**Small fixed-wing drone with vertical take-off**

**Who it is for**
- Colleges, survey labs and small drone shops, who order from our catalogue. They map fields and sites and have no runway.
- An electric unmanned aircraft that rises and lands vertically and cruises on a wing. We plan 3,000 a year.

**What it must do**
- Span: 1,200 mm.
- Take-off mass: 2 kg at most, with payload.
- Payload: a 150 g camera that looks straight down through a lens of up to 25 mm diameter. Changing it must not upset the trim.
- Flight: 20 minutes at 60 km/h, plus 2 minutes of hovering.
- Lift off and land in 8 m/s of wind.
- Withstand a 4 g pull-up at full mass.

**What it must fit**
- Our standard battery: 14.8 V, 4,000 mAh, 110 × 44 × 38 mm, 400 g, XT90 plug.
- Camera lead: three-pole servo plug, 2.54 mm pitch, 5 V and trigger.
- Our transport case: one slot of 1,000 × 500 mm and two of 900 × 350 mm.

**Handling**
- One person rigs it in the field with one small key.
- Students will rig it, so nothing that comes off for transport may go back on the wrong side.
- It can be made safe from outside before anyone reaches near a propeller.

**Environment**
- Dry weather, 0 to 40 °C, long days in full sun, landings on short grass.

**Shop and suppliers**
- We and our regular suppliers mill, turn, print, weld and bend metal, lay up composites, rout and laser-cut sheet, thermoform, cut with dies, mould plastics, rubber and foam, cast light alloys and assemble circuit boards. Motors, radios and standard hardware are bought.

# The design

## What hovering and flying each ask for

At the 2 kg limit the weight is 19.6 N. I want twice that as vertical thrust, to climb and steer in gusts: about 40 N. The wing's worst case is the pull-up: 4 × 19.6 / 2 = 39 N on each side.

The parts budget is 1,460 g, or 1,610 g with camera. Loads are worked at 2 kg.

## Rising without tilting anything

| Choice | Option | Verdict |
|---|---|---|
| Lift and cruise | Two tilting rotors | Saves the pusher's 56 g motor and 15 g controller, but a jammed tilt joint can lose the aircraft |
| | Tail-sitter | 0.19 m² of wing stands broadside to 8 m/s: about 9 N, nearly half the weight |
| | **Four fixed lift rotors and a pusher** | No moving joint between any motor and the frame |
| Tail | Carried on the rotor booms | Booms must pass the rear propellers, so a wing with its boom outgrows the 350 mm slot |
| | Fin and tailplane | Three panels to mould and mount |
| | **V-tail on the body** | Two panels, two servos |
| Wing | One piece | 1,200 mm fits no slot |
| | **Two panels on joiners** | 810 mm with the joiners left in one panel |

The rotors stand 422 mm apart lengthwise and 412 mm across, with 203 mm propellers. The discs clear the body by more than 50 mm, and the front ones clear the leading edge by 55 mm. The rear discs pass over the last few millimetres of trailing edge.

The camera sits 8 mm behind the rotors' midpoint, and the balance point is estimated at 5 mm behind that midpoint. The camera therefore moves the balance by 150 × 3 / 1,610 = 0.3 mm. The battery goes in the nose to offset pusher and tail.

## A pusher that reaches below the skid

The pusher's axis is 41 mm above the skid and its radius is 101.5 mm, so a blade can reach 60 mm too low. Clearing the ground needs legs over 60 mm longer, or a propeller under 82 mm. As drawn, the propeller is set level by hand before lift-off and free-wheels for landing, but a blade that hangs nearly plumb at touchdown will jam against the ground instead of being turned aside. So both feet and the tail skid must grow by more than 60 mm plus the height of the grass and room for a tail-first touchdown, and the feet, now 106 mm apart, must stand wider, since the balance point rises with them. That adds mass and drag, and tipping in 8 m/s of wind and the height in the case have to be worked out.

## Carrying lift through the wing joint

Two carbon joiners, a 7.85 × 6 mm tube and a 3.85 mm rod, cross the body and slide into tubular spars. With half the lift centred about 255 mm out, the root sees 39 × 0.195 = 7.6 N m, or 7,600 / 31 = 245 MPa if the main joiner takes it all. A good carbon tube carries more than twice that.

Each boom is a 12 × 10 mm carbon tube under both spars. A rotor's 10 N bends it by 2.0 N m at the wire slot, its weakest section, for about 55 MPa. If one rotor pulls fully while its partner idles, the wing twists by 10 × 0.211 = 2.1 N m. At the root this is a pair of 38 N forces on joiners 55 mm apart, which stiff root ribs and plates pass across.

## Arms that can't be swapped

A one-piece boom would make each wing panel 452 mm deep over its mounts. With the front arm off it is 316 mm. The arm plugs into an aluminium sleeve, and a knurled M13 × 0.75 collar draws it tight by hand. Swapped arms would reverse two rotors, so the pilot has three unevenly spaced flats, mirrored on the right. The motor plug mates as the arm seats.

One M3 screw locks each wing, and its twelve-pole connector also mates on seating.

## Hinges for foam that doesn't spring back

A hinge moulded into this foam would take a set. A bought nylon strip runs in slots along each groove instead. Its web is 0.1 mm thick and 2.2 mm wide, so 25 degrees strains it by 0.1 × 0.44 / (2 × 2.2) = 1 percent.

## What each drive needs and has

| Drive | Needs | Has |
|---|---|---|
| Lift rotor, direct | 4.9 N and 0.07 N m to hover at 2 kg | 10 N; 0.09 N m rated, 0.14 peak |
| Pusher, direct | About 3.3 N in cruise, at a lift-to-drag ratio of 6 | 12 N at rest; pitch speed 0.142 m × 225/s = 32 m/s |
| Aileron servo; a ruddervator's is the same and needs less | 0.03 N m of air load at 85 km/h, plus about 0.01 for the hinge | 0.1 N m rated |

Each motor shaft runs in two 683 ball bearings. The lift motors peak at 4 × 17 = 68 A behind a 70 A fuse, and the pusher at 22 A behind 25 A. Together they draw 90 A, and the 5 V supplies up to 6 × 5 / 14.8 = 2 A more, just over the plug's 90 A rating: the flight controller must hold the pusher back while all four lift motors pull fully.

## Shapes that suit the moulds

At 3,000 a year, moulds pay for the shell and the repeated fittings; flat pieces need only a cutting file or a simple die.

| Pieces | Material | Process and what it asks |
|---|---|---|
| Fuselage halves, hatches, wings, tail, control surfaces, boom fairings | Bead foam | Moulded; draft, and trailing edges of 2.4 mm or more, since beads don't fill sharper ones |
| Spar covers and strips | Foam sheet | Die-cut flat, turned over for the other wing |
| Trays, damper plate, formers, hatch frame and stiffeners | Plywood, 2 and 3 mm | Laser-cut |
| Root plates and ribs, tail cuffs, caps, boom sockets and rings, pitot mount | ASA, for the sun | Injection moulded; drafted bores |
| Propellers, motor mounts, saddles, horns, pusher bulkhead | PA6-GF30 | Injection moulded |
| Sleeves, ferrules, collars | Aluminium 6061-T6 | Turned; keys milled with rounded corners |
| Pusher cross | Aluminium 5052-H32, 1.5 mm | Laser-cut |
| Pushrods | Stainless spring steel 301, 1.6 mm | Threaded and bent |
| Lid and camera window; servo covers | PC; PET | Die-cut |
| Power board, flight controller | FR4 | Assembled boards |

Motors, servos, speed controllers, radios, carbon tube, connectors and hinge strips are bought.

## Leads first, shells after

Formers, fixed trays, latch and leads go into the left fuselage half before the right one is glued on. The lift motors' leads run through the wing connectors and inside the booms. The stop button's lead runs through the left connector and on behind the main spar, and is laid before the covers close the wing. The pusher and tail leads run down the tail cone.

Power board, lift controller and flight controller form one stack on a tray. It leaves through the nose hatch once the battery and the pusher's controller are out, its leads are unplugged and two screws are undone. The flight controller stands on silicone dampers: it rings at 55 Hz, while the rotors turn at 150 Hz in hover.

## Against the brief

| Target | Verdict |
|---|---|
| 1,200 mm span | Met: 1,200 mm |
| 2 kg | Met on the budget: 1,610 g; the first aircraft must be weighed |
| 150 g camera, 25 mm lens | Met: 30 mm opening; the camera sits 3 mm from the balance point |
| 20 min cruise and 2 min hover | To be tested. With 80 percent of the pack, hovering at 20 A leaves 112 W for cruise at 1,610 g, and hovering at 28 A about 100 W at 2 kg. At a lift-to-drag ratio of 6 and half the power lost, cruise takes 88 W and 109 W, so an aircraft of the full 2 kg would fall short, and its drag or drive losses must come down before it may fly at that mass; the longer legs' mass and drag come on top |
| 8 m/s wind | To be tested |
| 4 g | To be tested: the joiner has margin, but the glued foam needs a load test |
| Battery and camera lead | Met: a seat for 110 × 44 × 38 mm, an XT90 socket, and a three-pole 2.54 mm socket with 5 V and trigger |
| Case | Met as drawn: body 890 × 435 mm, wings at most 810 × 316 mm, with the front arms beside the shorter one; the body's height on longer legs is still to be worked out |
| One key, no wrong side | Met: two screws with a 2 mm key, two hand collars; the arms are keyed, and a wing on the wrong side meets the body's locking tab |
| Made safe from outside | To be tested: the radio's disarm switch stops all five motors from a distance; the button on top of the left wing does too, 100 mm in from the tip and about 250 mm from the nearest disc. On the top hatch it would lie only about 150 mm from the rear discs; out here it costs three more poles in the wing connectors |
| Sun, heat and grass | Grass missed as drawn, because of the low pusher; landings to be tested once the legs are longer. Also to be tested: controller cooling in hover at 40 °C, flight time with the pack at 0 °C, and the foam's shape and strength after long days in full sun |
| 3,000 a year | Not shown yet: the processes suit the number, but mould output, assembly hours and cost have to be worked out |

Weak spots I accept:
- The joiners cross the top hatch and leave a gap of 49 × 40 mm, so a longer camera is tilted in.
- The battery has no cut-off, which would drop the aircraft in flight. The flight controller watches its voltage and lands at 14 V.

Still to be drawn: the model that follows doesn't have these, and I won't release it without them.
- Longer feet, set wider apart, and a longer tail skid

design.py (build123d, millimetres) builds the pieces and their assembly, and ends with product, the parts list, where each made piece names the folder of its shop programs. Its other words: bodies: what moves as one, the first standing still; joins: how the copies of a body hold; joints: a tree, each at 0 in the pose drawn; stops: copies that meet at the end of a range; loops: pins that close a linkage; cables: drawn only; order: each copy with the way it comes from, and how far; show: about six seconds of the product at work; yearly: how many are made in a year; spec: the ratings, loads, sizes and flows of such a product; drives: what moves each axis; tools: tool points with their payload; balances: it walks, flies, swims or balances. Part 1 of 3:

FILE: design.py
"""A 1200 mm foam VTOL aircraft: four lift rotors on two booms, a pusher, ailerons and a V-tail.

x points forward from the middle of the rotors, y to the left wing, z up from the tail skid.
Handed pieces are drawn for the left side and mirrored. Copy 1 of a pair is the left one.
"""
import functools
import math

from build123d import *


CUT = Mode.SUBTRACT
ON_BASE = (Align.CENTER, Align.CENTER, Align.MIN)
GLUE = 0.05  # bond line
SEAM = 0.3  # gap round a hatch
PIN_DRAFT = 0.6
PLY, FORMER = 2, 3  # plywood of the trays and of the formers

# Fuselage. Rows: x, half width, belly, chine, top, fullness above and below the chine.
HULL = [
    (288, 2, 41, 43, 45, 0.55, 0.6), (284, 14, 33, 43, 50, 0.55, 0.6), (273, 27, 25, 44, 57, 0.55, 0.7),
    (250, 40, 17, 44, 74, 0.55, 0.8), (225, 47, 14, 45, 88, 0.6, 0.85), (200, 51, 13, 45, 97, 0.6, 0.9),
    (170, 54, 12, 46, 104, 0.6, 0.9), (130, 55, 12, 46, 109, 0.65, 0.9), (80, 55, 12, 47, 110, 0.7, 0.9),
    (0, 55, 13, 47, 109, 0.75, 0.9), (-90, 53, 15, 46, 106, 0.75, 0.9), (-170, 50, 17, 46, 100, 0.7, 0.9),
    (-260, 44, 19, 45, 91, 0.7, 0.9), (-365, 36, 20, 44, 81, 0.7, 0.9), (-445, 30, 20, 44, 71, 0.8, 0.9),
    (-492, 25, 20, 43, 64, 0.8, 0.85), (-510, 22, 21, 42, 62, 0.8, 0.8)]
BAY = [  # the room inside, with thin walls aft to keep the tail light
    (271, 8, 37, 44, 50, 0.55, 0.6), (263, 23, 29, 44, 57, 0.55, 0.7), (248, 32, 24, 44, 66, 0.55, 0.8),
    (225, 40, 21, 45, 79, 0.6, 0.85), (200, 44, 20, 45, 89, 0.6, 0.9), (170, 47, 19, 46, 97, 0.6, 0.9),
    (130, 48, 19, 46, 102, 0.65, 0.9), (80, 48, 19, 47, 103, 0.7, 0.9), (0, 47, 20, 47, 102, 0.75, 0.9),
    (-90, 46, 21, 46, 99, 0.75, 0.9), (-170, 46, 21, 46, 96, 0.7, 0.9), (-260, 40, 23, 45, 87, 0.7, 0.9),
    (-365, 32, 24, 44, 77, 0.7, 0.9), (-445, 25, 24, 43, 67, 0.75, 0.9), (-504, 16, 26, 41, 56, 0.8, 0.8)]
LEAN_ABOVE, LEAN_BELOW, DRAFT = 9, 16, 2  # the sides lean in from the chine
TAIL_END = HULL[-1][0]
STUB = [(28, 66, -192, 26), (43, 63, -174, 27), (52, 60, -158, 25), (60, 58, -149, 24)]  # wing root fillet, rows as WING
STUB_HOLLOW = [(20, 45, -92, 15), (55, 44, -90, 14)]
FOOT_X, FOOT_Y, FOOT_Z, FOOT_HEIGHT = 131, 53, 15, 10
FIN_X, FIN_Z, FIN_LENGTH, FIN_WIDTH = -453, 6, 74, 8  # where the fin meets its cap
FOOT_SOLE, FIN_SOLE = 20, 68
VENT = [(49, 45), (36, 31), (-35, 30), (-35, 45)]
VENT_FLOOR, VENT_RAMP, VENT_SLIT = 49, 0.07, 5  # y at its front, its rise toward the rear, and the opening
INLET_X, INLET_Z = 196, 34
NOSE_SEAM = (1, 0.8)  # width and depth of the line from the inlet up to the hatch
KEYS, KEY_PLAY = [(110, 15.5), (-60, 17.5), (-122, 101), (-453, 15), (46, 106)], 0.2  # on the seam

# Hatches and what stands on the fuselage
CANOPY_REAR, CANOPY_FRONT, CANOPY_RAMP = (100, 85), (220, 68), 49
TONGUE, TONGUE_Z, LIP_SLOPE = (206, 236, 7), 69, 15  # hooks the nose hatch under the nose: rear, front and half width
CANOPY_PIVOT, CANOPY_SWING = 21, 14  # the hatch swings about a line this far up its ramp, and then draws out aft
GRIP_X, GRIP_Z, GRIP, GRIP_RIB = 124, 103, (22, 18), 8  # two finger hollows and the rib between them
LATCH_X, LATCH_Z, LATCH_TRAVEL = 89, 101, 6
LID_FRONT, LID_REAR, LID_HALF, LID_Z = 30, -86, 23, 97  # top hatch
LID_OPENING = (-66, 10, 20)  # rear, front and half width
THUMB_SCREWS = [(19, 109), (-75, 106)]  # x and seat
ANTENNA_X, ANTENNA_TOP = -24, 189
GPS_X, GPS_Z, GPS_SLOPE = -198, 95.5, 5.5
PITOT_X, PITOT_Z, PITOT_TIP, PITOT_SLOPE, PITOT_SLEEVE = 267, 60, 317, 38, (-10, 18)

# Inside of the fuselage
TRAY_Z, FRONT_FORMER_X, REAR_FORMER_X = 26, 55, -108
DECK_Z = TRAY_Z + PLY
BATTERY_NOSE, BATTERY, BATTERY_TRAVEL = 244, (110, 44, 38), 26  # it slides aft to come out
BATTERY_X = BATTERY_NOSE - BATTERY[0] / 2
STRAP_X, STRAP_PITCH, STRAP_WIDTH = 175, 50, 16
XT90_X, XT90 = STRAP_X - STRAP_PITCH / 2, (22, 11, 22)  # the pair lies loose on the pack; width, height and length of each half
XT90_Z = DECK_Z + BATTERY[2] + 1 + XT90[1] / 2
# The camera looks down through the belly from the centre of gravity, so it needs no trim.
CAMERA_X, CAMERA_STRAP_X, CAMERA_SOCKET_AT, CAMERA_SOCKET = -8, -28, (32, 22), (3, 8, 12)
LENS_X, LENS_D, WINDOW_Z, WINDOW = 0, 30, 16.3, (36, 1)
# The three boards stand on one tray, which comes out through the nose hatch.
STACK_X, BOARD_HOLES, BOARD, TRAY_SCREW, LEDGE = 72, 30.5, 1.6, (107, 27), (6, 3)  # ledge: width and height
POWER_SIZE, CONTROLLER_SIZE, BOARD_CORNER, BOARD_HOLE = (60, 58), (62, 44), 3, 3.2
SPACER, LONG_SPACER, DAMPER, DAMPER_HOLE, DAMPER_HOLES = 5, 8, 9, 4, (51, 33)
POWER_PADS = {"battery": ((25, 9), (25, -9)), "lift": ((-18.5, 5.5), (-18.5, -5.5)), "pusher": ((2, -25), (8, -25))}  # plus and minus
WIRE_HOLES = {"battery": 4.4, "lift": 3.75, "pusher": 2.15}  # for wires of 6, 4 and 1.5 mm2
POWER_OUT = (3.5, 25)  # the power board's plug for both 5 V rails and for sensing
CONTROLLER_PLUGS = {  # on the flight controller
    "right aileron": (-26, -10), "right ruddervator": (-26, -6), "pusher": (-26, -2), "camera": (-26, 2), "left ruddervator": (-26, 6), "left aileron": (-26, 10),
    "button": (-16.5, 18), "navigation": (-5.5, 18), "power": (11, 17.5), "radio": (-15.5, -18), "receiver": (-5, -18), "lift": (5, -18), "airspeed": (15, -18), "USB": (28.3, 0)}
PUSHER_ESC_AT, PUSHER_ESC, RECEIVER_AT = (190, -29), (40, 8, 22), (30, -30)  # the controller stands on edge, behind the air inlet
BULLETS, XT30 = (16, 3.2, 9.6), (20, 5.2, 10.2)  # mated pairs in the motors' leads and in the pusher controller's supply
POWER_Z = DECK_Z + PLY + SPACER
ESC_Z = POWER_Z + BOARD + LONG_SPACER
DAMPER_PLATE_Z = ESC_Z + BOARD + SPACER
CONTROLLER_Z = DAMPER_PLATE_Z + PLY + DAMPER

# Wing. Rows: y, leading edge, trailing edge, thickness.
ROOT_Y, RIB = STUB[-1][0], 2
WING = [
    (64, 58, -146, 24), (100, 57, -132, 23), (150, 56, -122, 22), (206, 54, -115, 21), (300, 52, -106, 20),
    (400, 50, -97, 18), (480, 48, -89, 16), (520, 46, -85, 14), (545, 41, -82, 13), (567, 29, -79, 10),
    (585, 6, -75, 7), (595, -26, -72, 4), (600, -60, -70, 2)]
WING_Z, INCIDENCE, CAMBER = 84, 1.5, 0.25  # camber as a share of the thickness
TRAILING_EDGE, TAIL_EDGE = 2.4, 2.8  # beads don't fill sharper ones
SPAR_FLOOR = 83  # underside of the spars
SPARS = [(0, 10, 344), (-55, 6, 218)]  # x, diameter, outer end
SPAR_WALL, JOINER_LENGTHS, JOINER_PLAY, BUSH_PLAY = 1, (420, 260), 0.15, 0.1  # joiners under, bushes over the spars' bore
# so the wing is hollowed from below and shut by two covers
WING_SKIN, COVER, COVER_TILT, COVER_SEAT, STRIP_SEAT = 3.6, 3, 1, 81, 82
WING_BAYS = [((-88, -63), (84, 192)), ((10, 34), (84, 192)), ((-52, -9), (220, 352)), ((17, 32), (220, 352)),
             ((-46, -12), (357, 420)), ((-38, -8), (425, 490)), ((-3, 26), (403, 510))]  # x and y
SPAR_COVER = [(-92, 80), (38, 80), (38, 198), (-92, 198)]
SPAR_STRIP = [(-56, 214), (36, 214), (36, 357), (-8, 357), (-8, 398), (32, 398), (30, 514), (-42, 514), (-56, 380)]  # round the servo
LEAD_SLIT, LEAD_HOLE, AILERON_PLUG_AT = (10, 13), (-14, 12), (0, 264, 79.4)  # the servo's lead and plug lie in the strip: x from and to; rear and width
SHOE, SHOE_T, SHOE_PROUD = (49, 80), 1.2, 0.3  # root plate and root rib line the underside of the joint between these y
PLUG_X, PLUG_Z, PLUG = -29, 88, (26, 7)  # wing connector
PLUG_RIM, PLUG_RIM_DEPTH = 1.6, 3  # stiffens the root plate, which takes the wing's twist from joiner to joiner
RIB_WINDOWS = [(42, 89, 14, 8), (13, 89, 11, 10), (-78, 86.5, 30, 11), (-110, 83.8, 26, 6)]  # x, z, length and width
LOCK_X, LOCK_Y, LOCK_Z = 26, 70, 84  # wing screw
AILERON_SPAN, AILERON_SWEEP = (270, 520), 5.5
BUTTON = (-22, 500, 84)  # foot of the safety button, in solid foam out on the left wing, well clear of the rotors

# Booms and lift rotors
BOOM_Y, BOOM_Z, BOOM_D, ROTOR_X = 206, 76, 12, 211
POD_REAR, POD_FRONT, POD_R, SOCKET_R = -131, 54, 11.5, 9
SOCKET_END, COLLAR_LENGTH, COLLAR_D = 81, 18, 15
RING_CORD, RING_GAP = 1, 0.8  # an O-ring, squeezed behind the collar, keeps it from shaking loose
COLLAR_X = SOCKET_END + RING_GAP
COUPLING_X, COUPLING_THREAD, COUPLING_PITCH = 90, 13, 0.75  # the faces that the collar draws together
SLEEVE_THREAD, SPIGOT, SPIGOT_D, WIRE_BORE, FLANGE = 9, 16, 9.9, 6.5, 3
FERRULE_PILOT, PILOT_D, FERRULE_NECK, NECK_D, FERRULE_FLANGE_D = 7, 9.8, 7, 10.8, 12  # the arm stops on the neck
# Three unevenly spaced flats on the pilot: an arm seats one way up, and only on its own side
KEY_ANGLES, KEY_FLAT, KEY_CORNER, KEY_FIT, KEY_DEPTH = (0, 80, 200), 4.1, 2.5, 0.03, 7.5
SLEEVE_PIN, FERRULE_PIN, PIN = -21, 12, (2, 4)  # from the coupling's faces: pins from below clock both halves in their tubes
COLLAR_BORE, COLLAR_SKIRT, COLLAR_LIP_T = 11, 12.3, 2
EDGE_BREAK, RING_EDGE, LEAD_IN = 0.5, 0.2, 0.7  # chamfers of the coupling
COLLAR_LIP = COUPLING_X + FLANGE - COLLAR_X
ARM_NOSE = (4.4, 5)  # of the front motor's plug, which mates as the arm seats
WIRE_SLOT = (-49, -8)  # in the top of the boom
SADDLE, SADDLE_PEG = (-62, 9, 7.6), 3  # rear, front and half width; a peg under each spar clocks the boom
PEG_SLOT = 4  # the front peg's hole places the boom; the rear peg lies in a slot of this length along it
MOUNT_R, MOUNT_SEAT, MOUNT_PLATE, MOUNT_REACH, TUBE_STOP, CROSS_SCREW, MOUNT_PAD = 15, 5, 2.5, 35, 16, 26, 7.5
GUARD, MOUNT_PLUG_Z = (3, 2.1, 11.5), -2.4  # a sleeve that keeps the leads off the cross screw; their plug
MOTOR_R, LIFT_STACK, PUSHER_STACK, MOTOR_ENDS = 13.75, 7, 12, 12.5  # a motor is its stack and its ends high
MOTOR_HOLES = [(8, 45), (9.5, 135), (8, 225), (9.5, 315)]  # the 16 x 19 pattern: radius and angle
PROP_SCREWS = 12
LIFT_HUB, PUSHER_HUB = (8.5, 4.5, 1.3), (6, 7, 2)  # radius, height, and the level of the blades' edges
LIFT_BORE, PUSHER_BORE = 4.1, 5.1
LIFT_HEIGHT, PUSHER_HEIGHT, ADAPTER = LIFT_STACK + MOTOR_ENDS, PUSHER_STACK + MOTOR_ENDS, 9
# Blades of 8 x 4.7 and 8 x 5.6 inch. Rows: radius, chord, pitch angle, thickness.
LIFT_BLADE = [(4, 13, 2, 3.6), (14, 13.5, 13, 3.3), (25, 22, 24, 2.7), (40, 21, 21.5, 2.2), (60, 17, 17, 1.8), (80, 13, 13.5, 1.5), (95, 9, 11.5, 1.2), (101.5, 4, 11, 1.1)]
PUSHER_BLADE = [(2.8, 9.4, 10, 5.2), (14, 11, 28, 4.2), (30, 16, 34, 3), (50, 20, 24.5, 2.2), (70, 19, 18, 1.8), (88, 14, 14.5, 1.4), (98, 8, 13, 1.2), (101.5, 4, 13, 1.1)]
BLADE_EDGE, BLADE_CENTRE, BLADE_RAKE = 0.9, (0.46, 0.33), 1.3  # a section's centroid, as shares of its chord and its hump
ROTOR_ANGLES, PUSHER_ANGLE = (15, 12, 60, 140), 19  # front left, front right, rear left, rear right

# Tail, in the plane of its panel. Rows as WING.
TAIL_ROOT, TAIL_RISE = (36, 65), 33.5
TAIL = [
    (-4, -366, -507, 10.5), (50, -379, -510, 10), (100, -392, -513, 7.5), (150, -406, -516, 6),
    (180, -421, -518, 5), (199, -444, -519, 4.5), (210, -483, -520, 3.5), (217, -513, -520, 2.5)]
TAIL_HINGE_AT, TAIL_SWEEP, CUFF = (-478.5, 65), 4.3, 7
TAIL_SPAR_X, TAIL_SPAR_D, TAIL_SPAR = -457, 3, (-36, 160)
TAIL_LEAD_X, TAIL_LEAD_HOLE = -416, 7.5  # the hole passes the servo's plug
RUDDER_CORNER = (10, 12)  # cut off its trailing edge at the root
TAIL_PLUG_AT, SERVO_PLUG, TAIL_COVER_AT, TAIL_COVER = (-418.5, 21, -1.5), (6, 10, 3.5), (-424, 21, 4.7), (24, 22)
PUSHER_Z, BULKHEAD, BULKHEAD_FLANGE, BULKHEAD_SPIGOT = 41, 2, 38, (29, 6)
CROSS, CROSS_SCREWS = 1.5, 23.4  # the motor's mounting cross: thickness, and the square of its screws

# Control linkages, measured from the hinge line: x toward the leading edge, y outboard, z up.
# This foam doesn't spring back as a hinge moulded in one with the panel must, so a strip runs the length of each groove
HINGE_GAP, HINGE_LEAF, HINGE_WEB = 1.2, (5, 0.7), (1.1, 0.1)  # leaf and web: reach and thickness
SERVO_ARM, HORN_DROP, HORN_T, ARM_Y, HORN_Y, WIRE_D, WIRE_BEND = 12, 14, 2, -2.4, -4, 1.6, 2
LINK_THREAD, WIRE_START, Z_TAIL = (7, 17), 9, 5  # from the ball's centre
WIRE_PITCH, LINK_STUD = 0.35, 4.6
SERVO_THROW, SERVO_HALF, WING_COVER = 40, 4, (23, 25)  # the throw moves a surface 24 degrees or more each way
AILERON = dict(hinge=Pos(-64, 400, 85.3) * Rot(0, 0, -AILERON_SWEEP), servo=(72, -2), seat=-4.6, strip=(-126, 116), overrun=0.2)
RUDDERVATOR = dict(hinge=Pos(*TAIL_HINGE_AT) * Rot(0, 0, TAIL_SWEEP), servo=(46, -2.2), seat=-2.2, strip=(-64, 135), overrun=25)  # its slot is sawn right through


# ---------------------------------------------------------------- helpers

def tan(degrees):
    return math.tan(math.radians(degrees))


def polar(radius, degrees):
    return radius * math.cos(math.radians(degrees)), radius * math.sin(math.radians(degrees))


def slab(x, y, z, mode=Mode.ADD):
    """A box between limits."""
    with Locations((sum(x) / 2, sum(y) / 2, sum(z) / 2)):
        Box(abs(x[1] - x[0]), abs(y[1] - y[0]), abs(z[1] - z[0]), mode=mode)


def rod(start, end, d, mode=Mode.ADD):
    """A cylinder from point to point."""
    way = Vector(end) - Vector(start)
    with Locations(Plane(start, z_dir=way).location):
        Cylinder(d / 2, way.length, align=ON_BASE, mode=mode)


def cored_hole(start, end, d):
    """A moulded bore, d across at start, that widens toward end with the core pin's draft."""
    way = Vector(end) - Vector(start)
    with Locations(Plane(start, z_dir=way).location):
        Cone(d / 2, d / 2 + way.length * tan(PIN_DRAFT), way.length, align=ON_BASE, mode=CUT)


def outline(points, plane=Plane.XY, radius=0):
    """A polygon on a plane, its corners rounded."""
    with BuildSketch(plane) as sketch:
        Polygon(*points, align=None)
        if radius:
            fillet(sketch.vertices(), radius)
    return sketch.sketch


def turned(points, mode=Mode.ADD):
    """A profile of (radius, z), revolved about z."""
    revolve(outline(points, Plane.XZ), Axis.Z, mode=mode)


def two_sided(points):
    """A half outline of (along, across) closed by its mirror image."""
    return [*points, *((a, -b) for a, b in reversed(points))]


def side_view(y):
    """The plane at y on which a sketch reads (x, z)."""
    return Plane.XZ.offset(-y)


def mirrored(part):
    with BuildPart() as other:
        add(part.mirror(Plane.XZ))
    return other.part


def both(*places):
    """Each place on the left, followed by its twin on the right."""
    flip = lambda v: (v.X, -v.Y, v.Z)
    return [p for place in places for plane in [Plane(place)] for p in (place, Plane(flip(plane.origin), flip(plane.x_dir), flip(plane.z_dir)).location)]


def even(rows, count):
    """Rows at even steps, on curves through the given ones that never overshoot them."""
    steps = [math.hypot(b[0] - a[0], max(abs(v - u) for u, v in zip(a[1:3], b[1:3]))) for a, b in zip(rows, rows[1:])]
    rates = [[(v - u) / h for u, v in zip(a, b)] for a, b, h in zip(rows, rows[1:], steps)]
    slopes = [rates[0], *([2 * p * q / (p + q) if p * q > 0 else 0 for p, q in zip(a, b)] for a, b in zip(rates, rates[1:])), rates[-1]]
    out = []
    for i in range(count):
        s, k = i * sum(steps) / (count - 1), 0
        while k < len(steps) - 1 and s > steps[k]:
            s, k = s - steps[k], k + 1
        t, h = s / steps[k], steps[k]
        out.append([(1 + 2 * t) * (1 - t) ** 2 * a + t * (1 - t) ** 2 * h * p + t * t * (3 - 2 * t) * b + t * t * (t - 1) * h * q
                    for a, b, p, q in zip(rows[k], rows[k + 1], slopes[k], slopes[k + 1])])
    return out


def hull_section(x, half, belly, chine, top, full_above, full_below, whole=False):
    """Two lobes that meet in the chine: the left side, begun just past the seam, or both sides."""
    edges, past = [], 0 if whole else 1
    for side in (1, -1)[:1 + whole]:
        widest = Vector(x, side * half, chine)
        for z, full, lean in ((top, full_above, LEAN_ABOVE), (belly, full_below, LEAN_BELOW)):
            seam = Vector(x, -past, z)
            corner = Vector(x, side * (half - abs(z - chine) * tan(lean)), z - math.copysign(half * tan(DRAFT), z - chine))
            edges.append(Edge.make_bezier(seam, seam + (corner - seam) * full, widest + (corner - widest) * full, widest))
    return Face(Wire(edges if whole else [*edges, Edge.make_line((x, -past, top), (x, -past, belly))]))


def airfoil_points(y, nose, tail, thick, camber=0.0, z=0.0, incidence=0.0, edge=TRAILING_EDGE):
    """A NACA four-digit section across y, from the trailing edge along the underside and back over the top."""
    points = []
    for k in range(-10, 11):
        u = (k / 10) ** 2
        half = 5 * thick * (0.2969 * u ** 0.5 - 0.126 * u - 0.3516 * u ** 2 + 0.2843 * u ** 3 - 0.1036 * u ** 4) + edge / 2 * u
        x = nose + (tail - nose) * u
        points.append((x, y, z + x * tan(incidence) + 4 * camber * thick * u * (1 - u) + math.copysign(half, k)))
    return points


def airfoil(*row, edge=TRAILING_EDGE):
    """The section as a face, with a blunt trailing edge."""
    points = airfoil_points(*row, edge=edge)
    return Face(Wire([Edge.make_spline(points, parameters=list(range(21))), Edge.make_line(points[-1], points[0])]))


def wing_section(*row):
    return airfoil(*row, CAMBER, WING_Z, INCIDENCE)


def shoe_section(y, low, high):
    """A band along the underside of the wing's root, between two heights over it."""
    under, over = (airfoil_points(y, *STUB[-1][1:], CAMBER, WING_Z + rise, INCIDENCE)[1:9] for rise in (low, high))
    return Face(Wire([*(Edge.make_spline(side, parameters=list(range(8))) for side in (under, over)), *(Edge.make_line(under[k], over[k]) for k in (0, -1))]))


def shoe_seat(start, end, mode=Mode.ADD):
    extrude(shoe_section(start, -2, SHOE_T - SHOE_PROUD + GLUE), amount=end - start, dir=(0, 1, 0), mode=mode)


def spar_z(d):
    return SPAR_FLOOR + d / 2


def arch(x, z, d, floor, span):
    """A groove along y with a round top, open down to floor."""
    rod((x, span[0], z), (x, span[1], z), d)
    slab((x - d / 2, x + d / 2), span, (floor, z))


# ---------------------------------------------------------------- places

ALONG_X = Plane((0, 0, 0), (0, 0, 1), (1, 0, 0)).location  # a piece's z forward, its x up
ALONG_Y = Plane((0, 0, 0), (1, 0, 0), (0, 1, 0)).location  # a piece's z outboard
FLIP = Rot(180, 0, 0)
SKID = Pos(FIN_X + FIN_SOLE / 2, 0, 0)
# On its skid and its two feet it stands half a degree nose down.
STANCE = SKID * Rot(0, math.degrees(math.atan2(FOOT_Z - FOOT_HEIGHT, FOOT_X + FOOT_SOLE / 2 - SKID.position.X)), 0) * SKID.inverse()
BOOM = Pos(0, BOOM_Y, BOOM_Z)
TAIL_PLANE = Pos(0, *TAIL_ROOT) * Rot(TAIL_RISE, 0, 0)
CANOPY_HINGE = Pos(CANOPY_FRONT[0], 0, CANOPY_FRONT[1]) * Rot(0, -CANOPY_RAMP, 0) * Pos(CANOPY_PIVOT, 0, 0)
COVER_PLANE, STRIP_PLANE = (Pos(0, 0, seat) * Rot(0, COVER_TILT, 0) for seat in (COVER_SEAT, STRIP_SEAT))
GPS_SEAT = Pos(GPS_X, 0, GPS_Z) * Rot(0, -GPS_SLOPE, 0)
PITOT = Pos(PITOT_X, 0, PITOT_Z)
PITOT_FLANGE = Rot(0, PITOT_SLOPE, 0)
TAIL_FACE = Plane((TAIL_END, 0, PUSHER_Z), (0, 0, 1), (-1, 0, 0)).location  # z aft


def servo_place(link):
    return Pos(link["servo"][0], ARM_Y, link["servo"][1]) * ALONG_Y


def ball_point(link):
    return Vector(0, 0, link["seat"] - HORN_DROP)


def arm_point(link):
    return Vector(link["servo"][0], 0, link["servo"][1] - SERVO_ARM)


def rod_length(link):
    return (arm_point(link) - ball_point(link)).length


def rod_place(link):
    return Plane(ball_point(link), arm_point(link) - ball_point(link), (0, 1, 0)).location


# ---------------------------------------------------------------- plywood

BATTERY_TRAY = two_sided([(FRONT_FORMER_X + 4, 43), (150, 43), (195, 40), (236, 31)])
PAYLOAD_TRAY = two_sided([(-52, 39), (44, 40)])
TRAY_HALF = 31
BOARD_TRAY = two_sided([(FRONT_FORMER_X - 6, TRAY_HALF), (TRAY_SCREW[0] + 5, TRAY_HALF), (TRAY_SCREW[0] + 5, 23), (TRAY_SCREW[0] - 4, 23)])
LID_FRAME = two_sided([(LID_REAR - 4, 26), (LID_FRONT + 6, 29)])
# Formers: (z, y) from the belly up.
FRONT_FORMER = two_sided([(18, 28), (26, 43), (47, 50), (76, 44), (96, 32), (104, 14)])
REAR_FORMER = two_sided([(20, 26), (27, 41), (46, 48), (74, 42), (93, 29), (100, 12)])
TAIL_FORMER = two_sided([(23.5, 8), (28, 19), (42, 25), (50, 24), (60, 18), (65.5, 6)])
CANOPY_RIB = two_sided([(80, 32), (86, 32), (98, 25), (105, 8)])


def former_place(x, thick=FORMER):
    return Pos(x - thick / 2, 0, 0) * ALONG_X


def board_holes():
    return GridLocations(BOARD_HOLES, BOARD_HOLES, 2, 2)


def damper_holes():
    return GridLocations(*DAMPER_HOLES, 2, 2)


def tray_holes():
    return Locations(*two_sided([TRAY_SCREW]))


def make_battery_tray():
    with BuildPart() as tray:
        with BuildSketch():
            add(outline(BATTERY_TRAY, radius=4))
            with Locations((STRAP_X, 0)), GridLocations(STRAP_PITCH, BATTERY[1] + 1, 2, 2):
                SlotOverall(STRAP_WIDTH + 4, 3, mode=CUT)
            with Locations((STRAP_X - 8, 0)), GridLocations(43, 0, 3, 1):
                RectangleRounded(36, 30, 6, mode=CUT)
            with Locations((STACK_X, 0)):  # room for the heads of the stack screws
                RectangleRounded(58, 42, 4, mode=CUT)
            with tray_holes():
                Circle(2.1, mode=CUT)
        extrude(amount=PLY)
    return tray.part


def make_board_tray():
    with BuildPart() as tray:
        with BuildSketch():
            add(outline(BOARD_TRAY, radius=2))
            with Locations((STACK_X, 0)):
                RectangleRounded(20, 46, 6, mode=CUT)
                with board_holes():
                    Circle(BOARD_HOLE / 2, mode=CUT)
            with tray_holes():
                Circle(BOARD_HOLE / 2, mode=CUT)
        extrude(amount=PLY)
    return tray.part


def make_damper_plate():
    """Tops the stack; the flight controller stands on it by its four dampers alone."""
    with BuildPart() as plate:
        with BuildSketch():
            RectangleRounded(*CONTROLLER_SIZE, 5)
            RectangleRounded(48, 20, 6, mode=CUT)
            with board_holes():
                Circle(BOARD_HOLE / 2, mode=CUT)
            with damper_holes():
                Circle(DAMPER_HOLE / 2, mode=CUT)
        extrude(amount=PLY)
    return plate.part


def make_payload_tray():
    with BuildPart() as tray:
        with BuildSketch():
            add(outline(PAYLOAD_TRAY, radius=4))
            with Locations((LENS_X, 0)):
                Circle(LENS_D / 2, mode=CUT)
                with GridLocations(58, 0, 2, 1):
                    RectangleRounded(18, 30, 6, mode=CUT)
            with Locations((CAMERA_STRAP_X, 0)), GridLocations(0, BATTERY[1] + 1, 1, 2):
                SlotOverall(STRAP_WIDTH + 4, 3, mode=CUT)
        extrude(amount=PLY)
    return tray.part


def make_front_former():
    """Its two ledges hold down the rear edge of the board tray."""
    slot, roof = TRAY_HALF + SEAM, DECK_Z + PLY + 0.2
    gap, sill = slot - LEDGE[0], roof + LEDGE[1]
    window = two_sided([(TRAY_Z, gap), (DECK_Z, gap), (DECK_Z, slot), (roof, slot), (roof, gap), (sill, gap), (sill, 37), (93, 37)])
    with BuildSketch() as opening:
        add(outline(window))
        fillet(opening.vertices().group_by(Axis.X)[-1], 22)
    with BuildPart() as former:
        with BuildSketch():
            add(outline(FRONT_FORMER, radius=6))
            add(opening.sketch, mode=CUT)
        extrude(amount=FORMER)
    return former.part


def make_rear_former():
    with BuildPart() as former:
        with BuildSketch():
            add(outline(REAR_FORMER, radius=6))
            with Locations((59, 0)):
                RectangleRounded(64, 72, 20, mode=CUT)
        extrude(amount=FORMER)
    return former.part


def make_tail_former():
    """The tail spars are glued into its two slots, which set the angle of the V."""
    y, z = polar(TAIL_SPAR[0] + 15, TAIL_RISE)
    with BuildPart() as former:
        with BuildSketch():
            add(outline(TAIL_FORMER, radius=3))
            with Locations((34, 0)):
                RectangleRounded(12, 28, 4, mode=CUT)
            for side in (1, -1):
                with Locations((TAIL_ROOT[1] + z, side * (TAIL_ROOT[0] + y))):
                    Rectangle(30 + 2 * GLUE, TAIL_SPAR_D + GLUE, rotation=side * (90 - TAIL_RISE), mode=CUT)
        extrude(amount=FORMER)
    return former.part


def make_hatch_frame():
    rear, front, half = LID_OPENING
    with BuildPart() as frame:
        with BuildSketch():
            add(outline(LID_FRAME, radius=3))
            with Locations(((rear + front) / 2, 0)):
                RectangleRounded(front - rear, 2 * half, 5, mode=CUT)
            with Locations([(x, 0) for x, _ in THUMB_SCREWS]):
                Circle(2.1, mode=CUT)
        extrude(amount=FORMER)
    return frame.part


def make_hatch_plate():
    """Locates the top hatch in its frame, and carries the radio."""
    rear, front, half = LID_OPENING
    with BuildPart() as plate:
        with BuildSketch():
            with Locations(((rear + front) / 2, 0)):
                RectangleRounded(front - rear - 2 * SEAM, 2 * (half - SEAM), 5)
            with Locations((ANTENNA_X, 0)):
                Circle(3.3, mode=CUT)
        extrude(amount=PLY)
    return plate.part


def make_hatch_rib():
    """Locates the nose hatch between the walls, and takes the latch bolt."""
    with BuildPart() as rib:
        with BuildSketch():
            add(outline(CANOPY_RIB, radius=2))
            with Locations((LATCH_Z, 0)):
                Circle(1.7, mode=CUT)
            with Locations((90, 0)):
                SlotOverall(36, 9, rotation=90, mode=CUT)
        extrude(amount=PLY)
    return rib.part


def make_hatch_tongue():
    """Lies under the lip of the nose, so that the hatch can neither lift there nor ride up its ramp and off the latch."""
    rear, front, half = TONGUE
    with BuildPart() as tongue:
        with BuildSketch():
            RectangleRounded(front - rear, 2 * half, 3)
        extrude(amount=PLY)
    return tongue.part


# ---------------------------------------------------------------- fuselage

def canopy_cut(gap=0.0):
    """What the nose hatch takes from the side view, its rear edge set forward by gap."""
    (x0, z0), (x1, z1), reach = CANOPY_REAR, CANOPY_FRONT, 70
    up, top = polar(reach, CANOPY_RAMP)
    with BuildSketch(side_view(0)) as cut:
        Polygon((x0 + gap, z0), (x1, z1), (x1 + up, z1 + top), (x0 + gap, z1 + top), align=None)
        fillet(cut.vertices().sort_by(Axis.Y)[0], 16)
        fillet(cut.vertices().group_by(Axis.X)[0].sort_by(Axis.Y)[0], 5)
    return cut.sketch


def cuff_section(s, flare):
    _, nose, tail, thick = TAIL[0]
    return airfoil(s, nose + flare, tail, thick + 2 * flare, edge=TAIL_EDGE + 2 * flare)


@functools.cache
def hull():
    with BuildPart() as body:
        loft([hull_section(*row, whole=True) for row in even(HULL, 44)])
    return body.part


@functools.cache
def bay(whole=False):
    with BuildPart() as room:
        loft([hull_section(*row, whole=whole) for row in even(BAY, 32)])
    return room.part


def foot_section(z, y, length, width):
    with BuildSketch(Plane.XY.offset(z)) as section:
        with BuildLine():
            nose = EllipticalCenterArc((FOOT_X, y), length / 2, width / 2, start_angle=0, arc_size=180)
            Polyline(nose @ 1, (FOOT_X - length / 2 - 8, 12), (FOOT_X + length / 2 + 8, 12), nose @ 0)
        make_face()
    return section.sketch


def slot_section(x, z, length, width):
    with BuildSketch(Plane.XY.offset(z)) as section:
        with Locations((x, 0)):
            SlotOverall(length, width)
    return section.sketch


@functools.cache
def fuselage_skin():
    """The left half as one solid: hull, wing root fillet, foot and fin, with all that is sunk into it from outside."""
    with BuildPart() as skin:
        loft([hull_section(*row) for row in even(HULL, 44)])
        loft([wing_section(*row) for row in STUB])
        loft([foot_section(FOOT_Z, FOOT_Y, 40, 18), foot_section(38, 42, 62, 18)])
        loft([slot_section(FIN_X, FIN_Z, FIN_LENGTH, FIN_WIDTH), slot_section(FIN_X + 4, 24, FIN_LENGTH + 18, FIN_WIDTH + 4)])
        extrude(slot_section(FIN_X, FIN_Z, FIN_LENGTH - 14, 3.6), amount=-1.5)  # tongue for the cap
        loft([TAIL_PLANE * cuff_section(TAIL[0][0] - CUFF + 1, 1.3), TAIL_PLANE * cuff_section(TAIL[0][0] - CUFF - 14, 7.5)])  # pedestal of the tail
        split(bisect_by=Plane.XZ, keep=Keep.BOTTOM)
        with Locations(GPS_SEAT):
            slab((-23, 23), (-1, 30), (0, 10), CUT)
        with Locations(PITOT * PITOT_FLANGE):
            slab((-12, 12), (-1, 20), (0, 10), CUT)
        extrude(TAIL_PLANE * cuff_section(TAIL[0][0] - CUFF, 2.2), amount=20, dir=Plane(TAIL_PLANE).y_dir, mode=CUT)
        ramp = Plane((VENT[0][0], VENT_FLOOR, VENT[0][1]), (-1, VENT_RAMP, 0), (VENT_RAMP, 1, -tan(LEAN_BELOW)))
        add(vent_prism().split(ramp), mode=CUT)
        add(nose_seam(), mode=CUT)
        shoe_seat(SHOE[0], ROOT_Y + 1, CUT)
    return skin.part


def nose_seam():
    width, depth = NOSE_SEAM
    _, half, belly, chine, top, *fullness = min(even(HULL, 800), key=lambda row: abs(row[0] - INLET_X))
    with BuildPart() as seam:
        slab((INLET_X - width / 2, INLET_X + width / 2), (30, 60), (INLET_Z, 76))
        extrude(hull_section(INLET_X - width, half - depth, belly + depth, chine, top - depth, *fullness), amount=2 * width, dir=(1, 0, 0), mode=CUT)
    return seam.part


def vent_prism():
    with BuildPart() as prism:
        extrude(outline(VENT, side_view(35), 2), amount=30, dir=(0, 1, 0))
    return prism.part


@functools.cache
def fuselage_openings():
    """What passes through the wall from the side."""
    with BuildPart() as openings:
        extrude(canopy_cut(), amount=70, dir=(0, 1, 0))
        (x0, z0), (x1, z1) = VENT[:2]
        slit = [(x0 - 3, z0 - 2), (x1 + 0.5, z1 + 2), (x1 + 0.5 - VENT_SLIT, z1 + 2), (x0 - 3 - VENT_SLIT, z0 - 2)]
        extrude(outline(slit, side_view(38), 1), amount=25, dir=(0, 1, 0))
        with BuildSketch(side_view(30)):
            with Locations((INLET_X, INLET_Z)):
                SlotOverall(10, 3, rotation=90)
        extrude(amount=30, dir=(0, 1, 0))
        for x, d, _ in SPARS:  # bushes and connector of the root plate
            rod((x, 10, spar_z(d)), (x, ROOT_Y + 5, spar_z(d)), d + 1.5 + 2 * GLUE)
        length, width = (size / 2 + PLUG_RIM + GLUE for size in PLUG)
        slab((PLUG_X - length, PLUG_X + length), (10, ROOT_Y + 5), (PLUG_Z - width, PLUG_Z + width))
    return openings.part


def tongue_lip():
    """Foam that stands into the bay over the hatch's tongue. It bears on the tip, and slopes up aft to let the hatch swing."""
    rear, tip, z = CANOPY_FRONT[0], TONGUE[1], TONGUE_Z + PLY
    rim = [(rear, z + (tip - rear) * tan(LIP_SLOPE)), (tip, z), (BATTERY_NOSE, z), (BATTERY_NOSE, 95), (rear, 95)]
    extrude(outline(rim, side_view(0)), amount=2 * TONGUE[2], both=True, mode=CUT)


@functools.cache
def fuselage_room():
    """The bay, with the slots and seats that open toward the seam."""
    with BuildPart() as room:
        add(bay())
        loft([airfoil(*row, 0.32, WING_Z + 1.5, INCIDENCE) for row in STUB_HOLLOW])
        slab((LATCH_X - 24, CANOPY_REAR[0] + 5), (-2, 9), (LATCH_Z - 6, LATCH_Z + 9), CUT)  # boss for the latch
        tongue_lip()
        with Locations(GPS_SEAT):
            slab((-26, 26), (-2, 20), (-4, 4), CUT)
        extrude(TAIL_PLANE * cuff_section(TAIL[0][0] - CUFF - 4, 3), amount=20, dir=(0, 1, 0), mode=CUT)  # pad under the tail's seat
        slab((STRAP_X, BATTERY_NOSE + 0.5), (-1, BATTERY[1] / 2 + 0.5), (DECK_Z - 1, DECK_Z + BATTERY[2] + 0.5))
        for rim, z, thick in ((BATTERY_TRAY, TRAY_Z, PLY), (PAYLOAD_TRAY, TRAY_Z, PLY), (LID_FRAME, LID_Z - FORMER, FORMER)):
            extrude(outline(rim, Plane.XY.offset(z)), amount=thick, dir=(0, 0, 1))
        for rim, x in ((FRONT_FORMER, FRONT_FORMER_X), (REAR_FORMER, REAR_FORMER_X), (TAIL_FORMER, TAIL_SPAR_X)):
            extrude(outline(rim, Plane(former_place(x))), amount=FORMER, dir=(1, 0, 0))
        with BuildSketch(Plane.XY.offset(LID_Z - 1)):
            with Locations(((LID_FRONT + LID_REAR) / 2, 0)):
                RectangleRounded(LID_FRONT - LID_REAR, 2 * LID_HALF, 8)
        extrude(amount=20)
        with Locations(GPS_SEAT):
            slab((-14, 14), (-1, 10), (-12, 3))
        rod((LENS_X, 0, 8), (LENS_X, 0, TRAY_Z), LENS_D)
        with BuildSketch(Plane.XY.offset(WINDOW_Z)):
            with Locations((LENS_X, 0)):
                Rectangle(WINDOW[0] + 2 * GLUE, WINDOW[0] + 2 * GLUE)
        extrude(amount=WINDOW[1])
        rod((LATCH_X - 17, 0, LATCH_Z), (CANOPY_REAR[0] + 1, 0, LATCH_Z), 6 + 2 * GLUE)
        slab((LATCH_X - LATCH_TRAVEL - 2, LATCH_X + 2), (-1, 1.8), (LATCH_Z, LATCH_Z + 12))
        rod((PITOT_X - 15, 0, PITOT_Z), (PITOT_X + 10, 0, PITOT_Z), 7.2)
        slab((PITOT_X - 25, PITOT_X - 11.5), (-1, 8), (PITOT_Z - 6, PITOT_Z + 5))
        with BuildSketch(Plane(TAIL_FACE).offset(1)):
            RectangleRounded(BULKHEAD_SPIGOT[0] + 2 * GLUE, BULKHEAD_SPIGOT[0] + 2 * GLUE, 2.8)
        extrude(amount=-BULKHEAD_SPIGOT[1] - 4)
        split(bisect_by=side_view(-0.5), keep=Keep.BOTTOM)
    return room.part


def seam_keys(play):
    with BuildPart() as keys:
        with BuildSketch(Plane.XZ):
            with Locations(KEYS):
                SlotOverall(16 + play, 2 + play)
        extrude(amount=3 + play, both=True)
    return keys.part


def tail_drillings():
    """Start, depth and diameter of the holes under the tail cuff, for the spar and the servo lead."""
    start = TAIL[0][0] - CUFF
    return [((TAIL_PLANE * Pos(x, start, 0)).position, depth, d) for x, depth, d in ((TAIL_SPAR_X, 14, 3.2), (TAIL_LEAD_X, 14, TAIL_LEAD_HOLE))]


@functools.cache
def fuselage_half():
    inward = -Plane(TAIL_PLANE).y_dir
    with BuildPart() as half:
        add(fuselage_skin())
        add(fuselage_room(), mode=CUT)
        add(fuselage_openings(), mode=CUT)
        for start, depth, d in tail_drillings():
            rod(start - inward, start + inward * depth, d, CUT)
    return half.part


def make_fuselage_left():
    with BuildPart() as half:
        add(fuselage_half())
        add(seam_keys(0))
    return half.part


def make_fuselage_right():
    with BuildPart() as half:
        add(fuselage_half().mirror(Plane.XZ))
        add(seam_keys(KEY_PLAY), mode=CUT)
    return half.part


@functools.cache
def nose_hatch_skin():
    with BuildPart() as skin:
        extrude(canopy_cut(SEAM), amount=70, both=True)
        add(hull(), mode=Mode.INTERSECT)
    return skin.part


def nose_hatch_room():
    with BuildPart() as room:
        add(bay(True))
        slab((TONGUE[0] - 2, BATTERY_NOSE), (-TONGUE[2] - 1, TONGUE[2] + 1), (TONGUE_Z + PLY, 100), CUT)  # boss for the tongue
        with Locations((GRIP_X, 0, GRIP_Z - 4)):  # floor of the finger hollows
            Box(GRIP[0] + 6, GRIP_RIB + 2 * GRIP[1], 10, align=ON_BASE, mode=CUT)
        extrude(outline(CANOPY_RIB, Plane(Pos(CANOPY_REAR[0] - 1, 0, 0) * ALONG_X)), amount=1 + SEAM + PLY, dir=(1, 0, 0))
        slab((CANOPY_REAR[0], CANOPY_REAR[0] + 7), (-3, 3), (LATCH_Z - 8, LATCH_Z + 3))
    return room.part


def finger_hollows():
    with BuildPart() as hollows:
        with BuildSketch(Plane.XY.offset(GRIP_Z)):
            with Locations((GRIP_X, 0)), GridLocations(0, GRIP_RIB + GRIP[1], 1, 2):
                RectangleRounded(*GRIP, 5)
        extrude(amount=10, taper=-DRAFT)
    return hollows.part


def make_nose_hatch():
    with BuildPart() as hatch:
        add(nose_hatch_skin())
        add(nose_hatch_room(), mode=CUT)
        add(finger_hollows(), mode=CUT)
    return hatch.part


def make_top_hatch():
    with BuildPart() as hatch:
        with BuildSketch(Plane.XY.offset(LID_Z)):
            with Locations(((LID_FRONT + LID_REAR) / 2, 0)):
                RectangleRounded(LID_FRONT - LID_REAR - 2 * SEAM, 2 * (LID_HALF - SEAM), 8)
        extrude(amount=20, taper=1)
        add(hull(), mode=Mode.INTERSECT)
        for x, seat in THUMB_SCREWS:
            rod((x, 0, LID_Z), (x, 0, seat + 5), 6 + 2 * GLUE, CUT)
            rod((x, 0, seat - 1), (x, 0, seat + 5), 10.4, CUT)
        rod((ANTENNA_X, 0, LID_Z), (ANTENNA_X, 0, LID_Z + 20), 11, CUT)
    return hatch.part


def make_gps_lid():
    with BuildPart() as lid:
        with BuildSketch():
            RectangleRounded(44, 26, 6)
        extrude(amount=1.5)
    return lid.part


def make_camera_window():
    with BuildPart() as window:
        with BuildSketch():
            RectangleRounded(WINDOW[0], WINDOW[0], 3)
        extrude(amount=WINDOW[1])
    return window.part


def ellipse_section(z, length, width):
    with BuildSketch(Plane.XY.offset(z)) as section:
        Ellipse(length / 2, width / 2)
    return section.sketch


def make_foot_cap():
    with BuildPart() as cap:
        loft([ellipse_section(-FOOT_HEIGHT, FOOT_SOLE, 10), ellipse_section(0, 39, 17.5)])
        loft([ellipse_section(2 - FOOT_HEIGHT, 18.5, 7.5), ellipse_section(0, 33.5, 13.5)], mode=CUT)
    return cap.part


def make_fin_cap():
    with BuildPart() as cap:
        loft([slot_section(0, -FIN_Z, FIN_SOLE, FIN_WIDTH - 1), slot_section(0, 0, FIN_LENGTH, FIN_WIDTH)])
        extrude(slot_section(0, 0, FIN_LENGTH - 9, 4), amount=-4, taper=1, mode=CUT)
    return cap.part


def make_pitot_mount():
    with BuildPart() as mount:
        with BuildSketch(PITOT_FLANGE):
            Ellipse(11, 6.5)
        with BuildSketch(Pos(2, 0, 0) * PITOT_FLANGE):
            Ellipse(10.8, 6.4)
        loft()
        for end in PITOT_SLEEVE:
            with BuildSketch(Plane.YZ):
                Circle(3.5)
            extrude(amount=end, taper=0.7)
        for end in PITOT_SLEEVE:
            cored_hole((0, 0, 0), (end, 0, 0), 4 + 2 * GLUE)
    return mount.part


def make_pusher_bulkhead():
    """z points aft from the tail's end."""
    side, depth = BULKHEAD_SPIGOT
    with BuildPart() as bulkhead:
        with BuildSketch():
            RectangleRounded(BULKHEAD_FLANGE, BULKHEAD_FLANGE, 11)
        extrude(amount=BULKHEAD)
        with BuildSketch():  # spigot and screw bosses
            RectangleRounded(side, side, 2.8)
        extrude(amount=-depth, taper=1)
        with BuildSketch(Plane.XY.offset(BULKHEAD)):
            Circle(13)
        extrude(amount=-BULKHEAD - depth, taper=1, mode=CUT)
        with GridLocations(CROSS_SCREWS, CROSS_SCREWS, 2, 2):
            rod((0, 0, BULKHEAD), (0, 0, -depth), 1.7, CUT)
    return bulkhead.part


def make_pusher_cross():
    with BuildPart() as cross:
        with BuildSketch():
            for angle in (45, 135):
                SlotCenterToCenter(CROSS_SCREWS * math.sqrt(2), 7, rotation=angle)
            Circle(6.5)
            Circle(3.5, mode=CUT)
            with Locations([polar(*hole) for hole in MOTOR_HOLES]):
                Circle(1.6, mode=CUT)
            with GridLocations(CROSS_SCREWS, CROSS_SCREWS, 2, 2):
                Circle(1.2, mode=CUT)
        extrude(amount=CROSS)
    return cross.part


# ---------------------------------------------------------------- wings and tail

def servo_pocket():
    """Room for a servo that lies on its side, open toward its arm."""
    for x, z in (((-6.1, 17.1), (-29.1, -6)), ((-10.6, 21.6), (-13.1, -10.9)), ((-11, 12), (-7, 4))):
        slab(x, (-SERVO_HALF, 15), z)


def hinge_slot(link, side):
    """The slot for the hinge strip, on the fixed (1) or the moving (-1) side."""
    (reach, thick), (start, end) = HINGE_LEAF, link["strip"]
    with BuildPart() as slot:
        with Locations(link["hinge"]):
            slab((0, side * (reach + 0.2)), (start - link["overrun"], end + link["overrun"]), (-thick / 2 - GLUE, thick / 2 + GLUE))
    return slot.part


def horn_seat(link):
    with Locations(link["hinge"] * Pos(0, HORN_Y, link["seat"])):
        slab((-21.2, -3.8), (-5.2, 5.2), (-5, 0), CUT)
        slab((-17.1, -8.9), (-HORN_T / 2 - GLUE, HORN_T / 2 + GLUE), (0, 2.6), CUT)


def behind_hinge(link, start, span):
    """All that lies behind start, measured from the hinge line, between two stations."""
    with BuildPart() as room:
        with Locations(link["hinge"]):
            slab((-80, start), (-300, 300), (-20, 20))
        slab((-700, 100), span, (-50, 150), Mode.INTERSECT)
    return room.part


@functools.cache
def wing_panel():
    with BuildPart() as panel:
        loft([wing_section(*row) for row in even(WING, 32)])
    return panel.part

def pod_profile():
    """Half of the boom fairing's outline: x and radius."""
    return [(POD_REAR, 0), (POD_REAR, SOCKET_R), (POD_REAR + 8, POD_R), (POD_FRONT - 10, POD_R), (POD_FRONT, SOCKET_R), (POD_FRONT, 0)]


def strip_outline():
    """The spar strip, slit from the servo to the hole for its plug."""
    (rear, front), (back, width), y, end = LEAD_SLIT, LEAD_HOLE, AILERON_PLUG_AT[1], SPAR_STRIP[2][1]
    slit = [(front, end), (front, y - width / 2), (back, y - width / 2), (back, y + width / 2), (rear, y + width / 2), (rear, end)]
    return [*SPAR_STRIP[:3], *slit, *SPAR_STRIP[3:]]


def wing_bays():
    """Hollows that leave a skin of even thickness over them."""
    with BuildPart() as bays:
        with BuildSketch(Plane.XY.offset(COVER_SEAT - 1.5)):
            for x, y in WING_BAYS:
                with Locations((sum(x) / 2, sum(y) / 2)):
                    RectangleRounded(x[1] - x[0], y[1] - y[0], 4)
        extrude(amount=20, taper=DRAFT)
        add(Pos(0, 0, -WING_SKIN) * wing_panel(), mode=Mode.INTERSECT)
    return bays.part


@functools.cache
def wing_grooves():
    """All that is sunk into the wing from below."""
    floor, root, wires, servo = BOOM_Z - 2, WING[0][0] - 1, SPAR_FLOOR + 9, SPAR_STRIP[2][1]
    with BuildPart() as grooves:
        for x, d, end in SPARS:
            arch(x, spar_z(d), d + 2 * GLUE, floor, (root, end + 0.5))
        for rim, seat in ((SPAR_COVER, COVER_PLANE), (SPAR_STRIP, STRIP_PLANE)):
            extrude(offset(outline(rim, Plane(seat)), 0.1, kind=Kind.INTERSECTION, mode=Mode.PRIVATE), amount=7, dir=(0, 0, -1))
        add(wing_bays())
        shoe_seat(root, SHOE[1])
        slab((PLUG_X - PLUG[0] / 2 - 0.5, PLUG_X + PLUG[0] / 2 + 0.5), (root, root + 14), (floor, wires))
        slab(WIRE_SLOT, (root + 12, BOOM_Y + 9), (floor, wires))
        slab((WIRE_SLOT[0] + 5, WIRE_SLOT[1]), (root + 12, BOOM_Y - 50), (floor, wires + 2.5))  # room for the leads' slack
        slab((-16, -10), (BOOM_Y, BOOM_Y + 22), (floor, wires - 2))  # servo lead
        slab((LEAD_SLIT[0] - 2, LEAD_SLIT[1] + 2), (servo - 4, servo + 7), (floor, SPAR_FLOOR + 2))
        slab((SADDLE[0] - 0.1, SADDLE[1] + 0.1), (BOOM_Y - SADDLE[2] - 0.2, BOOM_Y + SADDLE[2] + 0.2), (floor, spar_z(SPARS[0][1])))
        rod((POD_REAR - 1, BOOM_Y, BOOM_Z), (POD_FRONT + 1, BOOM_Y, BOOM_Z), BOOM_D + 2 * GLUE)
        slab((LOCK_X - 6, LOCK_X + 6), (root, LOCK_Y + 6), (floor, LOCK_Z + 6))
        with Locations(AILERON["hinge"] * servo_place(AILERON)):
            servo_pocket()
    return grooves.part


@functools.cache
def wing_moulding():
    with BuildPart() as wing:
        add(wing_panel())
        with BuildSketch(Plane(BOOM)):  # the upper part of the boom fairing
            Polygon(*two_sided(pod_profile()[1:-1]), align=None)
        extrude(amount=4.5, dir=(0, 0, 1))
        hump = [(POD_REAR, 0), (POD_REAR, 5), (POD_REAR + 8, 7.5), (POD_REAR + 20, 7.5), (POD_REAR + 50, 2), (POD_REAR + 50, 0)]
        revolve(outline(hump, Plane(BOOM * Pos(0, 0, 4.4))), Axis((0, BOOM_Y, BOOM_Z + 4.4), (1, 0, 0)), 180)
        slab((POD_FRONT, POD_FRONT + 5), (BOOM_Y - SOCKET_R, BOOM_Y + SOCKET_R), (BOOM_Z, BOOM_Z + 20), CUT)
        add(behind_hinge(AILERON, HINGE_GAP, AILERON_SPAN), mode=CUT)
        add(wing_grooves(), mode=CUT)
        add(hinge_slot(AILERON, 1), mode=CUT)
    return wing.part


def make_wing_left():
    """Takes the safety button from above, and its lead from bay to bay."""
    x, y, z = BUTTON
    with BuildPart() as wing:
        add(wing_moulding())
        slab((x - 1.5, x + 1.5), (BOOM_Y, y), (BOOM_Z - 2, z + 6), CUT)
        rod((x, y, z - 3), (x, y, z + 15), 6.8 + 2 * GLUE, CUT)
    return wing.part


def make_wing_right():
    return mirrored(wing_moulding())


def make_aileron_left():
    with BuildPart() as aileron:
        add(behind_hinge(AILERON, -HINGE_GAP, (AILERON_SPAN[0] + 1.2, AILERON_SPAN[1] - 1.2)))
        add(wing_panel(), mode=Mode.INTERSECT)
        add(hinge_slot(AILERON, -1), mode=CUT)
        horn_seat(AILERON)
    return aileron.part


def make_aileron_right():
    return mirrored(make_aileron_left())


def cover_sheet(rim):
    """Turned over, it serves the right wing."""
    with BuildPart() as cover:
        extrude(outline(rim, radius=1), amount=COVER, dir=(0, 0, 1))
    return cover.part


def make_spar_cover():
    return cover_sheet(SPAR_COVER)


def make_spar_strip():
    return cover_sheet(strip_outline())


def shoe(start, end):
    """The flange that lines the underside of the joint, thinning toward its free edge."""
    draft = abs(end - start) * tan(PIN_DRAFT)
    loft([shoe_section(start, -SHOE_PROUD, SHOE_T - SHOE_PROUD), shoe_section(end, draft - SHOE_PROUD, SHOE_T - SHOE_PROUD - draft)])


def root_profile(y, bores):
    """A rib of the root's outline, RIB thick, with holes for the spars and the connector."""
    extrude(wing_section(y, *STUB[-1][1:]), amount=RIB, dir=(0, 1, 0))
    with BuildSketch(side_view(y)) as windows:
        for x, z, length, width in RIB_WINDOWS:
            with Locations((x, z)):
                SlotOverall(length, width)
    extrude(windows.sketch, amount=RIB, dir=(0, 1, 0), mode=CUT)
    for (x, d, _), bore in zip(SPARS, bores):
        rod((x, y - 12, spar_z(d)), (x, y + RIB, spar_z(d)), bore, CUT)
    slab((PLUG_X - PLUG[0] / 2 - GLUE, PLUG_X + PLUG[0] / 2 + GLUE), (y, y + RIB), (PLUG_Z - PLUG[1] / 2 - GLUE, PLUG_Z + PLUG[1] / 2 + GLUE), CUT)


def lock_tab(y, z, thick):
    """A tab that reaches outboard from y, for the wing screw."""
    with BuildSketch(side_view(y)) as root:
        with Locations((LOCK_X, z + thick / 2)):
            Rectangle(10, thick)
    extrude(root.sketch, amount=LOCK_Y + 5 - y, dir=(0, 1, 0), taper=0.5)


def make_root_plate_left():
    with BuildPart() as plate:
        for x, d, _ in SPARS:  # bushes of the joiners
            with BuildSketch(side_view(ROOT_Y)):
                with Locations((x, spar_z(d))):
                    Circle(d / 2 + 0.75)
            extrude(amount=8, taper=0.7)
        with BuildSketch(side_view(ROOT_Y)):
            with Locations((PLUG_X, PLUG_Z)):
                RectangleRounded(PLUG[0] + 2 * PLUG_RIM, PLUG[1] + 2 * PLUG_RIM, PLUG_RIM)
        extrude(amount=PLUG_RIM_DEPTH, taper=1)
        root_profile(ROOT_Y, [d - 2 * SPAR_WALL + BUSH_PLAY for _, d, _ in SPARS])
        shoe(ROOT_Y + RIB / 2, SHOE[0])
        for x, d, _ in SPARS:
            cored_hole((x, ROOT_Y + RIB / 2, spar_z(d)), (x, ROOT_Y - 8, spar_z(d)), d - 2 * SPAR_WALL + BUSH_PLAY)
        with BuildSketch(side_view(ROOT_Y + RIB / 2)):
            with Locations((PLUG_X, PLUG_Z)):
                Rectangle(PLUG[0] + 2 * GLUE, PLUG[1] + 2 * GLUE)
        extrude(amount=RIB + PLUG_RIM_DEPTH, taper=-PIN_DRAFT, mode=CUT)
        lock_tab(ROOT_Y + RIB, LOCK_Z - 2.5, 2.5)
        rod((LOCK_X, LOCK_Y, LOCK_Z - 3), (LOCK_X, LOCK_Y, LOCK_Z + 1), 3.2, CUT)
    return plate.part


def make_root_plate_right():
    return mirrored(make_root_plate_left())


def make_root_rib_left():
    with BuildPart() as rib:
        root_profile(ROOT_Y + RIB, [d + 2 * GLUE for _, d, _ in SPARS])
        shoe(ROOT_Y + 1.5 * RIB, SHOE[1])
        with BuildSketch(Plane.XY.offset(LOCK_Z - 4)):  # lets the wing screw through the shoe
            with Locations((LOCK_X, SHOE[1])):
                SlotCenterToCenter(2 * (SHOE[1] - LOCK_Y), 7, rotation=90)
        extrude(amount=-6, mode=CUT)
        slab((LOCK_X - 5.2, LOCK_X + 5.2), (ROOT_Y, ROOT_Y + 2 * RIB), (LOCK_Z - 2.7, LOCK_Z + 0.02), CUT)
        lock_tab(ROOT_Y + 2 * RIB, LOCK_Z + 0.02, 4.2)
        rod((LOCK_X, LOCK_Y, LOCK_Z - 1), (LOCK_X, LOCK_Y, LOCK_Z + 5), 4, CUT)
    return rib.part


def make_root_rib_right():
    return mirrored(make_root_rib_left())


@functools.cache
def tail_panel():
    with BuildPart() as panel:
        loft([airfoil(*row, edge=TAIL_EDGE) for row in even(TAIL, 20)])
    return panel.part


def tail_pockets():
    with BuildPart() as pockets:
        with Locations(RUDDERVATOR["hinge"] * servo_place(RUDDERVATOR)):
            servo_pocket()
        slab((TAIL_LEAD_X - 1.2, TAIL_LEAD_X + 1.2), (TAIL[0][0] - 1, 42), (-10, 1.5))  # slit for the lead
        slab((TAIL_LEAD_X - 2.1, TAIL_LEAD_X + 2.1), (TAIL[0][0] - 1, TAIL_PLUG_AT[1] + 3), (-10, 1.9))  # passes the plug on edge
    return pockets.part


def tail_plug_pocket():
    """In the inner face: the servo's plug lies here, under a cover on a ledge."""
    (x, s, seat), (length, width) = TAIL_COVER_AT, TAIL_COVER
    with BuildPart() as pocket:
        slab((x - length / 2 - 0.2, x + length / 2 + 0.2), (s - width / 2 - 0.2, s + width / 2 + 0.2), (seat, 10))
        slab((x - length / 2 + 4, TAIL_LEAD_X + 1.2), (s - width / 2 + 2, s + width / 2 - 2), (TAIL_PLUG_AT[2], seat))
    return pocket.part


def tail_moulding():
    with BuildPart() as tail:
        add(tail_panel())
        add(behind_hinge(RUDDERVATOR, HINGE_GAP, (-50, 250)), mode=CUT)
        add(tail_pockets(), mode=CUT)
        add(tail_plug_pocket(), mode=CUT)
        rod((TAIL_SPAR_X, TAIL_SPAR[0], 0), (TAIL_SPAR_X, TAIL_SPAR[1], 0), TAIL_SPAR_D, CUT)  # moulded in
    return tail.part


def make_tail_left():
    with BuildPart() as tail:
        add(tail_moulding())
        add(hinge_slot(RUDDERVATOR, 1), mode=CUT)
    return tail.part


def make_tail_right():
    return mirrored(make_tail_left())


def ruddervator_moulding():
    with BuildPart() as surface:
        add(behind_hinge(RUDDERVATOR, -HINGE_GAP, (TAIL[0][0] + 1.5, 250)))
        add(tail_panel(), mode=Mode.INTERSECT)
        (root, _, edge, _), (chord, span) = TAIL[0], RUDDER_CORNER
        extrude(outline([(edge + chord, root + 1), (edge - chord, root + 1), (edge - chord, root + 1 + 2 * span)]), amount=5, both=True, mode=CUT)
        horn_seat(RUDDERVATOR)
    return surface.part


def make_ruddervator_left():
    with BuildPart() as surface:
        add(ruddervator_moulding())
        add(hinge_slot(RUDDERVATOR, -1), mode=CUT)
    return surface.part


def make_ruddervator_right():
    return mirrored(make_ruddervator_left())


def thin_cover(size):
    with BuildPart() as cover:
        with BuildSketch():
            RectangleRounded(*size, 1)
        extrude(amount=0.5)
    return cover.part


def make_wing_servo_cover():
    """Closes the servo's pocket from below, and leaves its arm free."""
    return thin_cover(WING_COVER)


def make_tail_servo_cover():
    """Closes the pocket of the servo's plug in the inner face of the tail."""
    return thin_cover(TAIL_COVER)
